Hand-over after the visit to the sequencing lab

They clean up DNA with magnetic beads, in 96-well plates on a pipetting robot, and need a 96-well magnetic separation plate: a passive block that stands on the deck and takes the microplate on top. Today their tips hit well bottoms and block, or suck up beads.

- **Volume and cost:** 300 a year; no more than €250 each to make.
- **Deck:** it stands in a microplate nest (ANSI/SLAS 1: 127.76 x 85.48 mm, each within 0.25 mm, corners R1.6 to 4.8). Positions repeat every 132.5 x 90.5 mm, and the neighbours must still take ordinary microplates.
- **Plates:** standard footprint, 12 x 8 wells at 9 mm, skirt opening at least 111 x 75 mm, loaded from above by gripper or hand. Flat wells, deep wells (300 g full) and 0.2 mL PCR cones, 2.7 mm across at the tip and widening 0.3 mm per mm. Wells end about 1 mm above the skirt's foot.
- **Beads:** gathered within 5 minutes, clear of a tip that goes straight down the middle of any well.
- **Tip contact:** the wells must give way by at least 2 mm wherever tips press, even in one outer row, with no more than 20 N. They then return to the same height, also under a full deep-well plate.
- **Overrun:** a head driven too far pushes with 100 N. Nothing may break.
- **Unloading:** lifting the plate off must leave the unit in its nest.
- **Mass:** under 1 kg, for the gripper.
- **Environment:** up to 80 °C, wiped with 70% ethanol. Spills must run out and rinse away.
- **Duty:** 50 plates a day for five years, with no power and no grease.

## Design

**Where the beads should go**

The tip comes straight down the middle, so the beads must be held at the wall. A magnet under each well pulls them to the bottom, where the tip works. Posts between the wells need fewer magnets, but pull the beads to one side, and that side changes from column to column, so the robot would need offsets. A ring under each well pulls equally all round. I take 96 rings.

At 9 mm pitch an 8 mm ring leaves 1 mm to its neighbour. The bore is 4 mm and the length 6 mm, in N48, magnetised along the axis. Neighbours have opposite poles up, so the array's field dies away quickly with distance and hardly disturbs anything else magnetic in the unit. The field is steepest at the rim of the bore. A PCR cone reaches 4 mm across about 4.3 mm above its tip, so with the rounded rim it sinks in about 4.5 mm and its beads gather above the tip. Flat and deep wells stand on top of the rings.

**What must float**

The wells must yield, so I split the block into a base that stays in the nest and a carrier that holds rings and microplate. The gap between them is 3 mm.

The carrier with its magnets comes to 4.3 N and a full deep-well plate to 3 N. The lift at rest must therefore exceed 7.3 N, and at the end of the stroke it must stay below 20 + 4.3 = 24.3 N.

Four coil springs could do that. At 2.4 N preload and 1.2 N/mm each is squeezed 2 mm at rest and 5 mm at the end; with its solid height it is some 9 mm long and needs a blind pocket at least 4 mm deep, where buffer dries. Rubber pads take a set at 80 °C. I choose four pairs of magnets with like poles facing. They wear nothing and leave the gap open for rinsing.

The lower magnets are discs, 6 x 10 mm, flush with the base. The upper ones are rings, 8 x 5 x 8 mm, because the open bore flattens the rise in force. They sit 0.4 mm behind the carrier's face, so the faces are 3.4 mm apart at rest and 0.4 mm at the bottom, and never strike. I estimate 9.6 N of lift at rest, 8.2 N at 80 °C, and 19.7 N at the bottom. The opposing field is strongest with the gap closed, and a hot magnet bears less of it, so they are N48H. They stand at x = ±45, y = ±37.5 mm, between two ring columns and outside the gripper recess. That leaves 0.9 mm of wall to the nearest drain, and 0.65 mm at the pocket's chamfered mouth.

**Guiding a plate that tilts**

Four stainless shoulder screws, 4 x 10 mm with M3 threads, guide the carrier, and their heads are the upper stop. Separate pins and retainers would double the parts.

Tips in one outer row do not push the carrier down evenly: it tilts about the far heads. From the outer edge of those heads to the carrier's near edge is 33 + 42.8 = 75.8 mm, so 3 mm of drop is 2.3°. Over a 2.5 mm bearing land this takes 0.10 mm of play, and the 60 mm screw spacing shortens by 0.05 mm. The hole spacing may scatter by 0.08 mm more. A normal close bush with 0.05 mm of play would allow only 1.1° and wedge. I bore the bushes 4.3 mm for the 4 mm shoulder. The price is a carrier that floats up to 0.15 mm to each side.

The bushes are acetal, which runs dry on stainless steel. A 0.8 mm flange lies under each screw head and pads the upper stop. The heads are 2 mm high; at full stroke they stay 1.5 mm below the ledge under the microplate's skirt. At rest they close the bushes, and about 0.12 mL of a spill would stand in each counterbore. So a 5 mm drain beside each runs into the gap. It opens the counterbore's wall 1.7 mm wide and leaves 0.5 mm to the bush seat.

**Fitting the microplate over a footprint of its own size**

The nest for the microplate is 128.3 x 86.1 mm inside, already larger than the 127.6 x 85.6 mm base. The corner locators must overhang, by 3 mm all round, on a shelf 2 mm thick. Over the locators the unit measures 133.6 x 91.6 mm. Full walls would block gripper and fingers, so there are only four L-shaped corners with 13 mm legs and 1.5 mm lead-ins. A 5 mm relief clears the microplate's corner, since a cutter cannot leave a sharp one.

Inside the skirt stands a 109 x 73 mm platform, 3 mm above the ledge, and the rings rise 3 mm above that. A flat-well plate hangs with its skirt 5 mm over the ledge and still has 3 mm of straight locator round it. A PCR plate ends about 0.5 mm above the ledge. Under every ring a 5 mm drain runs into the gap.

**Metal and process**

A solid steel base of this size is 12.76 x 8.56 x 1.33 cm = 145 cm³, or 1.14 kg, over the limit alone. Aluminium gives 0.39 kg. Acetal would be 0.2 kg, but I want the weight to hold the unit down when a plate is pulled off. Both plates are 6061-T6, anodised.

The €250 settles the process. If a die costs €30,000, then over three years and 900 units it adds €33 each, and ring pockets, drains and bush seats still need milling. I mill both plates from sawn stock. The carrier's nest, ring pockets, drains and bush seats share one set-up, so the wells line up with the rings. Inside corners in plan are 3 mm radius, and 2.5 mm in the locators' reliefs, for ordinary cutters. The overhangs are reached from below. The base is milled from two sides, with its screw seats and threads masked from the coat. The bushes are turned from rod in one chucking. Magnets and screws are bought, the magnets as plain discs and rings.

Rings are brittle, so they are bonded, never pressed. Their pockets are 8.2 mm wide and 3 mm deep, which leaves 0.8 mm between pockets, and 0.3 mm at their chamfered mouths. Flexible epoxy takes up the difference in expansion.

**Putting it together**

1. Bond the four discs into the base, north up; a 2.5 mm hole under each lets air and epoxy out.
2. Press the bushes into the carrier.
3. Set the carrier on a jig whose coated pins rise through the drains. Bond 48 rings north up on every other pin, then 48 south up between them.
4. Bond the four upper cushion rings, north down, and check that each pair repels.
5. Mask the carrier round the rings and spray the rims of their bores with a dry PTFE film that cures below 80 °C, since more heat would weaken the N48.
6. Hold the carrier down on the base and fit the screws with threadlocker.

**Check against the brief**

- Deck nest: met. 127.6 x 85.6 mm is 0.16 under and 0.12 over nominal, so the coated base may come out at most 0.09 mm shorter or 0.13 mm wider; corners are R3.
- Neighbours: met for microplates, with 1.7 mm left lengthwise and 1.8 mm across, less the carrier's float and its lean when an outer row is pressed, about 0.7 mm together. Two of these units cannot stand side by side, the price of 3 mm overhangs.
- Plates: met. Flat, deep and PCR wells all seat inside the locators. The largest plate, 128.01 x 85.73 mm, has at least 0.29 mm of play there, and a 111 x 75 mm skirt opening clears the platform by 1 mm a side. Gripper and hand reach in between the corners.
- Beads within 5 minutes and clear of the tip: to be tested, above all with 2 mL wells.
- Yield of 2 mm anywhere: met. The middle gives 3 mm, an outer row 3 x 64.5 / 75.8 = 2.55 mm before the rim lands.
- Under 20 N: met by estimate, 5.3 N rising to about 15.5 N at the middle; to be confirmed by test.
- Height under a full plate: met by estimate when cool, with 9.6 - 4.3 - 3 = 2.3 N to spare, but not shown at 80 °C: only 8.2 - 4.3 - 3 = 0.9 N is left, which the magnets' spread can use up. They need matched strength, and the hot lift must be measured; if it falls short, the 0.4 mm setback must shrink.
- 100 N overrun: met for the metal. The carrier lands on the base, rim first if the push is off centre. Even if one ring took it all, its seat of about 24 mm² would see about 4 MPa, where the aluminium bears 240. A PCR cone would also stretch that ring, by up to 100 / (2π x 0.15) = 106 N, or 9 MPa on average over its 2 x 6 mm wall. The magnet bears about 80, but a trial must show that its rim does not chip.
- Unit stays when unloading: met in normal use, missed after an overrun with PCR cones until the rings' coat is proven. On bare rings, at friction 0.3, a cone needs about a third of its pressing force to come free: 5.6 N with the plate's own weight after a full stroke, against 8.2 N of unit. Pressed with more than about 24 N, the cones lift the unit, and someone must hold the base. The PTFE film on the rims of the ring bores is there to prevent this. It must keep friction on the cones to 0.15 at most, half their widening of 0.3 mm per mm: they then cannot jam, however hard they are pressed, and only the plate's own 0.3 N is left to lift. That friction and the coat's wear over five years have to be tested.
- Mass: met, 0.84 kg.
- 80 °C, ethanol and rinsing: the materials suit and every ring drains; the bonds are to be tested. Plain N48 is usually rated to just 80 °C, so the rings must be measured after heating, and become N48H if they weaken. Draining is still missed by a drop at the four screws: the counterbores have their drains, but the 0.5 mm slit round each 2 mm high head can hold 0.02 mL and its socket 0.005 mL, until they are swabbed out. The slits must be widened and the sockets plugged, or the buyer asked whether swabbing will do. A rinsing trial has to prove that the rest runs out. Bleach attacks the anodising, an autoclave would weaken the magnets, and liquid must not dry on the screws.
- Five years without power or grease: no power or grease is needed; bush wear is to be tested.
- €250: not costed. Quotes for 300 a year, with the ring coat and the counterbore drains included, have to settle it before release.

design.py (build123d, millimetres) builds the pieces and their assembly, and ends with product, the parts list, where each made piece names the folder of its shop programs. Its other words: bodies: what moves as one, the first standing still; joins: how the copies of a body hold; joints: a tree, each at 0 in the pose drawn; holds_by: the pair that keeps a setting, or hand, or load; stops: copies that meet at the end of a range; order: each copy with the way it comes from, and how far; show: about six seconds of the product at work; carries: the load of its use; yearly: how many are made in a year; spec: the ratings, loads, sizes and flows of such a product.

FILE: design.py
from math import radians, tan

from build123d import *


# Footprint of both plates: ANSI/SLAS 1 (SBS plate), for a deck nest
LENGTH, WIDTH, CORNER_R = 127.6, 85.6, 3
BASE_H = 13.3
STROKE = 3  # the gap between the plates
EDGE_BREAK = 0.3

# Carrier: heights above its underside
STEP_Z, LEDGE_Z, PLATFORM_Z, CARRIER_H = 8.5, 10.5, 13.5, 20
PLATFORM_L, PLATFORM_W, PLATFORM_R = 109, 73, 5  # inside the 111 x 75 skirt of an SBS plate
RECESS_L, RECESS_DEPTH, RECESS_ANGLE = 75, 2.5, 60  # gripper recess in each long side
STEP_DEPTH = 3  # finger step in each short side
INSIDE_R, OUTSIDE_R = 3, 1.5
LEDGE_CHAMFER = 0.5
RUNOUT_R, RUNOUT_GAP = 2.6, 0.8  # the ledge's chamfer fades out short of the locators

# Corner locators: SBS nest
NEST_L, NEST_W = 128.3, 86.1
OVERHANG, LEG, LEAD_IN = 3, 13, 1.5
RELIEF_D, RELIEF_INSET = 5, 1.7
DIP_R, DIP_DEPTH = 6.35, 0.6  # the top dips at the corner, with a land in place of a feather edge

# Ring magnets: ANSI/SLAS 4 (wells 96)
COLUMNS, ROWS, PITCH = 12, 8, 9
RING_D, RING_BORE, RING_PROUD, RING_EDGE_R = 8, 4, 3, 0.25
RING_H = 6
DRAIN_D = 5  # under each ring: spills and rinse water run through, and the bonding jig's pin comes up it
GLUE_PLAY, POCKET_CHAMFER = 0.2, 0.25  # of each magnet's pocket: play on the diameter, lead-in at the mouth

# Cushion: four pairs with like poles facing, in grade N48H, which bears the opposing field at 80 C
CUSHION_X, CUSHION_Y, LOWER_D = 45, 37.5, 6  # the lower ones are discs, flush in the base
LOWER_H, CUSHION_EDGE = 10, 0.15
UPPER_D, UPPER_BORE, UPPER_H = 8, 5, 8  # rings: the bore flattens the rise of force and vents the pocket
CUSHION_SETBACK = 0.4  # of the upper ones: sets the preload and keeps the pairs from striking

# Guides: stainless shoulder screws 4 x 10, M3, with low heads that stay under the ledge at full stroke
BOLT_X, BOLT_Y, COUNTERBORE_D = 58.8, 30, 7
BOLT_DRAIN_Y = 35.75  # a drain beside each counterbore cuts into its wall, and leaves 0.5 to the bush seat
SHOULDER_D, SHOULDER_L, UNDERCUT_D, UNDERCUT_L = 4, 10, 3.8, 1
SEAT_DEPTH = 3  # the shoulder stands in an H8 seat of the base, which locates it and takes side loads
TAP_DEPTH, TAP_DRILL_DEPTH = 11, 11.8  # blind, so the deck face stays closed
HEAD_D, HEAD_H, SOCKET_AF, SOCKET_DEPTH = 6, 2, 2, 1.5
THREAD_D, THREAD_PITCH, THREAD_L, NECK_D, NECK_L = 3, 0.5, 7, 2.2, 1.5

# Guide bushes: acetal, dry on the shoulders; their flanges pad the upper stop
BUSH_SEAT_D, BUSH_PRESS, BUSH_L = 5.5, 0.03, 3.8  # pressed into reamed H7 seats
FLANGE_D, FLANGE_T = 6.8, 0.8  # a stock bush's 9.5 flange would not pass the counterbore
GUIDE_D = 4.3  # play for the carrier's tilt under tips in one outer row, and for the scatter of the hole spacing
MOUTH_D, MOUTH_DEPTH = 4.6, 1.3  # keeps the bearing land below the bolt's undercut

OUTER_L, OUTER_W, OUTER_R = LENGTH + 2 * OVERHANG, WIDTH + 2 * OVERHANG, CORNER_R + OVERHANG
LEG_X, LEG_Y = OUTER_L / 2 - LEG, OUTER_W / 2 - LEG  # where the locators' legs end
RELIEF_X, RELIEF_Y = NEST_L / 2 - RELIEF_INSET, NEST_W / 2 - RELIEF_INSET
STEP_X = LENGTH / 2 - STEP_DEPTH
RING_SEAT_Z = PLATFORM_Z + RING_PROUD - RING_H
FLANGE_Z = SHOULDER_L - SEAT_DEPTH - STROKE - FLANGE_T  # the counterbores' floors
TAP_DRILL_D = THREAD_D - THREAD_PITCH
VENT_D = TAP_DRILL_D  # under each lower disc: lets air and epoxy out, and a punch in
CARRIER_Z = BASE_H + STROKE
RING_TOP_Z = CARRIER_Z + PLATFORM_Z + RING_PROUD
RING_POCKET_D, LOWER_POCKET_D, UPPER_POCKET_D = RING_D + GLUE_PLAY, LOWER_D + GLUE_PLAY, UPPER_D + GLUE_PLAY
UPPER_POCKET_H = UPPER_H + CUSHION_SETBACK
UP = (Align.CENTER, Align.CENTER, Align.MIN)
DOWN = (Align.CENTER, Align.CENTER, Align.MAX)


def corners(x, y, z=0):
    return [(x, y, z), (-x, y, z), (-x, -y, z), (x, -y, z)]


def wells(z):
    return [Pos(0, 0, z) * place for place in GridLocations(PITCH, PITCH, COLUMNS, ROWS).local_locations]


def chequer(z, colour):
    """Every other well, like the squares of one colour (0 or 1) on a chessboard."""
    return [place for n, place in enumerate(wells(z)) if (n // ROWS + n % ROWS) % 2 == colour]


def long_side(end_x, end_r):
    """The back edge of the ledge from left to right, as corners (x, y, radius)."""
    slant = RECESS_DEPTH / 2 / tan(radians(RECESS_ANGLE))
    right = [(RECESS_L / 2 - slant, WIDTH / 2 - RECESS_DEPTH, INSIDE_R),
             (RECESS_L / 2 + slant, WIDTH / 2, OUTSIDE_R),
             (end_x, WIDTH / 2, end_r),
             (end_x, OUTER_W / 2 + OVERHANG, 0)]
    return [(-x, y, r) for x, y, r in reversed(right)] + right


def side_bays(end_x, end_r):
    """The room between the locators along both long sides, with the gripper recess."""
    outline = long_side(end_x, end_r)
    with BuildSketch() as bays:
        Polygon(*[(x, y) for x, y, r in outline], align=None)
        for x, y, r in outline[1:-1]:
            fillet(bays.vertices().sort_by_distance((x, y, 0))[0], r)
        mirror(about=Plane.XZ)
    return bays.sketch


def make_locator():
    """One L-shaped corner post, with its lead-ins and the relief for the microplate's corner."""
    with BuildPart() as locator:
        with BuildSketch(Plane.XY.offset(LEDGE_Z)):
            with Locations((LEG_X, LEG_Y)):
                Rectangle(LEG, LEG, align=Align.MIN)
            Rectangle(NEST_L, NEST_W, mode=Mode.SUBTRACT)
        extrude(amount=CARRIER_H - LEDGE_Z)
        outside = locator.faces().sort_by(Axis.X)[-1].edges() + locator.faces().sort_by(Axis.Y)[-1].edges()
        chamfer(locator.edges().group_by(Axis.Z)[-1] - outside, LEAD_IN)
        with BuildSketch():
            RectangleRounded(OUTER_L, OUTER_W, OUTER_R)
        extrude(amount=CARRIER_H, mode=Mode.INTERSECT)
        with Locations((RELIEF_X, RELIEF_Y, CARRIER_H)):
            CounterSinkHole(RELIEF_D / 2, RELIEF_D / 2 + LEAD_IN, CARRIER_H, counter_sink_angle=90)
        with Locations(Location((RELIEF_X, RELIEF_Y, CARRIER_H - DIP_DEPTH + DIP_R), (0, 0, 45))):
            Cylinder(DIP_R, LEG, rotation=(0, 90, 0), mode=Mode.SUBTRACT)
    return locator.part


def make_carrier():
    bays, runout_bays = side_bays(LEG_X, INSIDE_R), side_bays(LEG_X - RUNOUT_GAP, RUNOUT_R)
    locator = make_locator()
    with BuildPart() as carrier:
        # ledge for the microplate's skirt, reaching out under the locators
        with BuildSketch(Plane.XY.offset(STEP_Z)):
            RectangleRounded(OUTER_L, OUTER_W, OUTER_R)
            add(runout_bays, mode=Mode.SUBTRACT)
            with GridLocations(2 * STEP_X + LEG, 0, 2, 1):  # finger steps
                RectangleRounded(LEG, 2 * LEG_Y, INSIDE_R, mode=Mode.SUBTRACT)
        extrude(amount=LEDGE_Z - STEP_Z)
        chamfer(carrier.edges().group_by(Axis.Z)[-1].filter_by(lambda e: abs(e.center().X) < LEG_X), LEDGE_CHAMFER)
        extrude(bays, amount=LEDGE_Z, dir=(0, 0, 1), mode=Mode.SUBTRACT)
        # slab, with the gripper recesses
        with BuildSketch():
            RectangleRounded(LENGTH, WIDTH, CORNER_R)
            add(bays, mode=Mode.SUBTRACT)
        extrude(amount=STEP_Z)
        chamfer(carrier.edges().group_by(Axis.Z)[0], EDGE_BREAK)
        # platform
        with BuildSketch(Plane.XY.offset(LEDGE_Z)):
            RectangleRounded(PLATFORM_L, PLATFORM_W, PLATFORM_R)
        extrude(amount=PLATFORM_Z - LEDGE_Z)
        chamfer(carrier.edges().group_by(Axis.Z)[-1], EDGE_BREAK)
        # locators
        for post in (locator, locator.mirror(Plane.YZ)):
            with PolarLocations(0, 2):
                add(post)
        # ring pockets and their drains
        with Locations(wells(PLATFORM_Z)):
            CounterSinkHole(RING_POCKET_D / 2, RING_POCKET_D / 2 + POCKET_CHAMFER, PLATFORM_Z - RING_SEAT_Z, 90)
            Hole(DRAIN_D / 2, PLATFORM_Z)
        # seats of the guide bushes, counterbored for the bolt heads
        with Locations(corners(BOLT_X, BOLT_Y, LEDGE_Z)):
            Cone(COUNTERBORE_D / 2, COUNTERBORE_D / 2 + LEDGE_CHAMFER, LEDGE_CHAMFER, align=DOWN, mode=Mode.SUBTRACT)
            CounterBoreHole(BUSH_SEAT_D / 2, COUNTERBORE_D / 2, LEDGE_Z - FLANGE_Z, LEDGE_Z)
        # drains of the counterbores, which the bolt heads close at rest
        with Locations(corners(BOLT_X, BOLT_DRAIN_Y, LEDGE_Z)):
            Hole(DRAIN_D / 2, LEDGE_Z)
        # pockets of the upper cushion magnets
        with Locations([Location(at, (180, 0, 0)) for at in corners(CUSHION_X, CUSHION_Y)]):
            CounterSinkHole(UPPER_POCKET_D / 2, UPPER_POCKET_D / 2 + POCKET_CHAMFER, UPPER_POCKET_H, 90)
    return carrier.part


def make_base():
    with BuildPart() as base:
        with BuildSketch():
            RectangleRounded(LENGTH, WIDTH, CORNER_R)
        extrude(amount=BASE_H)
        chamfer(base.edges().filter_by(Plane.XY), EDGE_BREAK)
        with Locations(corners(CUSHION_X, CUSHION_Y, BASE_H)):
            CounterSinkHole(LOWER_POCKET_D / 2, LOWER_POCKET_D / 2 + POCKET_CHAMFER, LOWER_H, 90)
            Hole(VENT_D / 2, BASE_H)
        # seats for the guide bolts, tapped M3
        with Locations(corners(BOLT_X, BOLT_Y, BASE_H)):
            CounterBoreHole(THREAD_D / 2, SHOULDER_D / 2, SEAT_DEPTH, TAP_DEPTH)
            Hole(TAP_DRILL_D / 2, TAP_DRILL_DEPTH)
    return base.part


def make_guide_bush():
    """The flange's underside lies on z = 0."""
    with BuildPart() as bush:
        Cylinder((BUSH_SEAT_D + BUSH_PRESS) / 2, BUSH_L - FLANGE_T, align=DOWN)
        chamfer(bush.edges().group_by(Axis.Z)[0], EDGE_BREAK)
        Cylinder(FLANGE_D / 2, FLANGE_T, align=UP)
        with Locations((0, 0, FLANGE_T)):
            Hole(GUIDE_D / 2, BUSH_L)
            Cone(GUIDE_D / 2, MOUTH_D / 2, MOUTH_DEPTH, align=DOWN, mode=Mode.SUBTRACT)
    return bush.part


def make_ring_magnet(diameter, bore, height):
    """The north pole is the top face."""
    with BuildPart() as ring:
        with BuildSketch():
            Circle(diameter / 2)
            Circle(bore / 2, mode=Mode.SUBTRACT)
        extrude(amount=height)
        fillet(ring.edges().filter_by(GeomType.CIRCLE), RING_EDGE_R)
    return ring.part


def make_lower_cushion_magnet():
    """The north pole is the top face."""
    with BuildPart() as magnet:
        Cylinder(LOWER_D / 2, LOWER_H, align=UP)
        chamfer(magnet.edges().filter_by(GeomType.CIRCLE), CUSHION_EDGE)
    return magnet.part


def make_guide_bolt():
    """The end of the shoulder, which seats in the base, lies on z = 0."""
    with BuildPart() as bolt:
        Cylinder(SHOULDER_D / 2, SHOULDER_L - UNDERCUT_L, align=UP)
        with Locations((0, 0, SHOULDER_L)):
            Cylinder(UNDERCUT_D / 2, UNDERCUT_L, align=DOWN)
            Cylinder(HEAD_D / 2, HEAD_H, align=UP)
        Cylinder(NECK_D / 2, NECK_L, align=DOWN)
        with Locations((0, 0, -NECK_L)):
            Cylinder(THREAD_D / 2, THREAD_L - NECK_L, align=DOWN)
        rims = bolt.edges().group_by(Axis.Z)
        chamfer(rims[0] + rims[-1], EDGE_BREAK)
        with BuildSketch(Plane.XY.offset(SHOULDER_L + HEAD_H)):
            RegularPolygon(SOCKET_AF / 2, 6, major_radius=False)
        extrude(amount=-SOCKET_DEPTH, mode=Mode.SUBTRACT)
    return bolt.part


if __name__ == "__main__":
    ring, bush, bolt = make_ring_magnet(RING_D, RING_BORE, RING_H), make_guide_bush(), make_guide_bolt()
    lower, upper = make_lower_cushion_magnet(), make_ring_magnet(UPPER_D, UPPER_BORE, UPPER_H)
    # neighbouring rings have opposite poles up
    assembly = Compound(children=[
        Location((0, 0, 0)) * make_base(),  # Base-1
        Location((0, 0, CARRIER_Z)) * make_carrier(),  # Carrier-1
        *[place * ring for place in chequer(CARRIER_Z + RING_SEAT_Z, 0)],  # Ring magnet
        *[place * Rot(180, 0, 0) * ring for place in chequer(RING_TOP_Z, 1)],  # Ring magnet
        *[Location(at) * lower for at in corners(CUSHION_X, CUSHION_Y, BASE_H - LOWER_H)],  # Lower cushion magnet
        *[Location(at, (180, 0, 0)) * upper for at in corners(CUSHION_X, CUSHION_Y, CARRIER_Z + UPPER_POCKET_H)],  # Upper cushion magnet
        *[Location(at) * bush for at in corners(BOLT_X, BOLT_Y, CARRIER_Z + FLANGE_Z)],  # Guide bush
        *[Location(at) * bolt for at in corners(BOLT_X, BOLT_Y, BASE_H - SEAT_DEPTH)],  # Guide bolt
    ])

RINGS = [f"Ring magnet-{n + 1}" for n in range(COLUMNS * ROWS)]
NORTH_UP, SOUTH_UP = RINGS[:len(RINGS) // 2], RINGS[len(RINGS) // 2:]
LOWER = [f"Lower cushion magnet-{n}" for n in (1, 2, 3, 4)]
UPPER = [f"Upper cushion magnet-{n}" for n in (1, 2, 3, 4)]
BUSHES = [f"Guide bush-{n}" for n in (1, 2, 3, 4)]
BOLTS = [f"Guide bolt-{n}" for n in (1, 2, 3, 4)]

# The four pairs lift 9.6 N at rest (8.2 N at 80 C) and 19.7 N at the lower stop; the carrier with its magnets weighs 4.3 N
CUSHION = [*LOWER, *UPPER, "magnetic repulsion of like poles", [BUSHES[0], BOLTS[0]]]
CUSHION_CURVE = [[0, 5.3], [1, 8.5], [2, 12.6], [STROKE, 15.5]]  # mm down, N, at the middle; an outer row yields from 2.7 N
WEIGHT, PAYLOAD, PCR_WEIGHT = 8.2, 3, 0.3  # N: the whole unit, a full deep-well plate, a PCR plate

# Plates rest on the rings by their wells, which end 1 above the skirt's foot; with higher wells the skirt meets the ledge
WELL_RISE, CONE_ENTRY = 1, 4.5  # the 17 degree cone of a 0.2 ml well enters a ring so far; flat wells stay on top
FLAT_TRAVEL = CARRIER_Z + CARRIER_H - RING_TOP_Z + WELL_RISE  # from the locators' tops to the seat
PCR_TRAVEL = FLAT_TRAVEL + CONE_ENTRY
PCR_BREAKAWAY = 5.6  # N at friction 0.3, as on bare rings, once tips have pressed it through the whole stroke: less than the unit's weight
PRESS_AT = [0, 0, CARRIER_Z + PLATFORM_Z]

product = {
    "name": "96-well magnetic separation plate",
    "yearly": 300,
    "pieces": {
        "Base": {"folder": "base", "material": "aluminium 6061-T6", "finish": "anodised aluminium"},
        "Carrier": {"folder": "carrier", "material": "aluminium 6061-T6", "finish": "#12468c anodised aluminium"},
        "Guide bush": {"folder": "guide_bush", "material": "acetal (POM)", "finish": "black plastic"},
        # all magnets come plated Ni-Cu-Ni and magnetised, with the north face marked
        "Ring magnet": {"bought": f"ring magnet {RING_D} x {RING_BORE} x {RING_H}, N48, magnetised along, neodymium",
                        "material": "neodymium magnet", "finish": "nickel", "grams": 1.7},
        "Lower cushion magnet": {"bought": f"disc magnet {LOWER_D} x {LOWER_H}, N48H, magnetised along, neodymium",
                                 "material": "neodymium magnet", "finish": "nickel", "grams": 2.1},
        "Upper cushion magnet": {"bought": f"ring magnet {UPPER_D} x {UPPER_BORE} x {UPPER_H}, N48H, magnetised along, neodymium",
                                 "material": "neodymium magnet", "finish": "nickel", "grams": 1.8},
        "Guide bolt": {"bought": f"shoulder screw {SHOULDER_D} x {SHOULDER_L}, M{THREAD_D}, low head {HEAD_D} x {HEAD_H}, stainless A4",
                       "material": "stainless steel 316", "finish": "stainless steel", "grams": 1.7,
                       "threads": [{"male": True, "d": THREAD_D, "pitch": THREAD_PITCH,
                                    "from": [0, 0, -NECK_L], "to": [0, 0, -THREAD_L]}]},
    },
    "bodies": {"base": ["Base-1", *LOWER, *BOLTS], "carrier": ["Carrier-1", *BUSHES, *UPPER, *RINGS]},
    # flexible epoxy on the magnets (30% stretch or more: the pockets strain it 6% at 80 C)
    "joins": [*[[magnet, "Base-1", "glue"] for magnet in LOWER],
              *[[magnet, "Carrier-1", "glue"] for magnet in UPPER + RINGS],
              *[[bush, "Carrier-1", "press"] for bush in BUSHES]],
    # the carrier can also tilt by about 2 degrees, and all four pairs hold it up by repulsion, without touching
    "joints": [{"name": "cushion", "type": "slide", "on": "base", "moves": "carrier", "at": [0, 0, CARRIER_Z],
                "axis": [0, 0, -1], "range": [0, STROKE], "holds_by": [UPPER[0], LOWER[0]]}],
    "stops": [{"joint": "cushion", "at": 0, "between": [BUSHES[0], BOLTS[0]]},  # all four heads bear
              {"joint": "cushion", "at": STROKE, "between": ["Carrier-1", "Base-1"]}],
    "order": [
        {"put": ["Base-1"]},
        {"put": LOWER, "from": [0, 0, 1], "travel": 15},
        {"group": "top", "steps": [
            {"put": ["Carrier-1"]},
            {"put": BUSHES, "from": [0, 0, 1], "travel": 25},
            # each ring slides down a PTFE-coated jig pin that stands in its drain and keeps it centred until cured
            {"put": NORTH_UP, "from": [0, 0, 1], "travel": 15},
            {"put": SOUTH_UP, "from": [0, 0, 1], "travel": 15},
            {"put": UPPER, "from": [0, 0, -1], "travel": 15}]},  # then the rims of the ring bores get their PTFE film
        {"put": ["@top"], "from": [0, 0, 1], "travel": 20},
        {"put": BOLTS, "from": [0, 0, 1], "travel": 35},  # while the carrier is held down against the cushion
    ],
    "show": [{"move": {"cushion": STROKE}, "seconds": 1.5}, {"move": {"cushion": 0}, "seconds": 1.5}] * 2,
    "carries": [{"on": ["Carrier-1"], "newtons": PAYLOAD}],
    "spec": {
        "size": [OUTER_L, OUTER_W, CARRIER_Z + CARRIER_H],
        "grams": 840,
        # the base has a microplate's footprint but no flange
        "mates": [["Base-1", "SBS plate"], ["Carrier-1", "SBS nest"], ["Carrier-1", "wells 96"], [RINGS[0], "pitch 9"]],
        "wetted": [],
        "meets": ["water", "ethanol"],
        "range_c": [4, 80],
        "loads": [{"on": "Carrier-1", "newtons": 100, "way": [0, 0, -1], "at": PRESS_AT},  # tips driven past the stroke
                  {"on": "Carrier-1", "newtons": 150, "way": [0, 1, 0], "at": [0, RECESS_DEPTH - WIDTH / 2, CARRIER_Z + STEP_Z]},  # a shove
                  {"on": "Carrier-1", "newtons": 100, "way": [1, 0, 0],  # a plate or gripper driven against a locator
                   "at": [NEST_L / 2, LEG_Y + LEAD_IN, CARRIER_Z + CARRIER_H - LEAD_IN]}],
        "acts": [
            {"act": "lift", "mate": "SBS nest", "grip": "Base-1", "at": [0, -WIDTH / 2, BASE_H / 2],
             "by": ["weight"], "curve": [[0, 0], [0.5, WEIGHT], [20, WEIGHT]], "source": "worked"},
            {"act": "plate in nest", "mate": "SBS plate", "hold": "Base-1", "at": [0, 0, RING_TOP_Z],
             "by": ["weight"], "curve": [[0, -PAYLOAD], [FLAT_TRAVEL, -PAYLOAD]], "source": "worked"},  # it sinks in with play
            {"act": "press the cushion down", "joint": "cushion", "from": 0, "to": STROKE, "grip": "Carrier-1",
             "at": PRESS_AT, "hold": "Base-1", "by": CUSHION, "curve": CUSHION_CURVE, "source": "worked"},
            {"act": "let the cushion rise", "joint": "cushion", "from": STROKE, "to": 0, "grip": "Carrier-1",
             "at": PRESS_AT, "hold": "Base-1", "by": CUSHION,
             "curve": [[travel, -newtons] for travel, newtons in reversed(CUSHION_CURVE)], "source": "worked"},
            {"act": "lift the plate out", "mate": "SBS plate", "hold": "Base-1", "at": [0, 0, RING_TOP_Z],
             "by": ["weight"], "curve": [[0, 0], [0.5, PAYLOAD], [FLAT_TRAVEL, PAYLOAD]], "source": "worked"},
            {"act": "set a PCR plate in the rings", "mate": "PCR plate", "hold": "Base-1", "at": [0, 0, RING_TOP_Z],
             "by": ["weight"], "curve": [[0, -PCR_WEIGHT], [PCR_TRAVEL, -PCR_WEIGHT]], "source": "worked"},
            {"act": "lift a PCR plate out", "mate": "PCR plate", "hold": "Base-1", "at": [0, 0, RING_TOP_Z],
             "by": ["weight", "friction of the cones in the rings"],
             "curve": [[0, 0], [0.1, PCR_BREAKAWAY], [0.5, PCR_WEIGHT], [PCR_TRAVEL, PCR_WEIGHT]], "source": "worked"},
        ],
    },
}
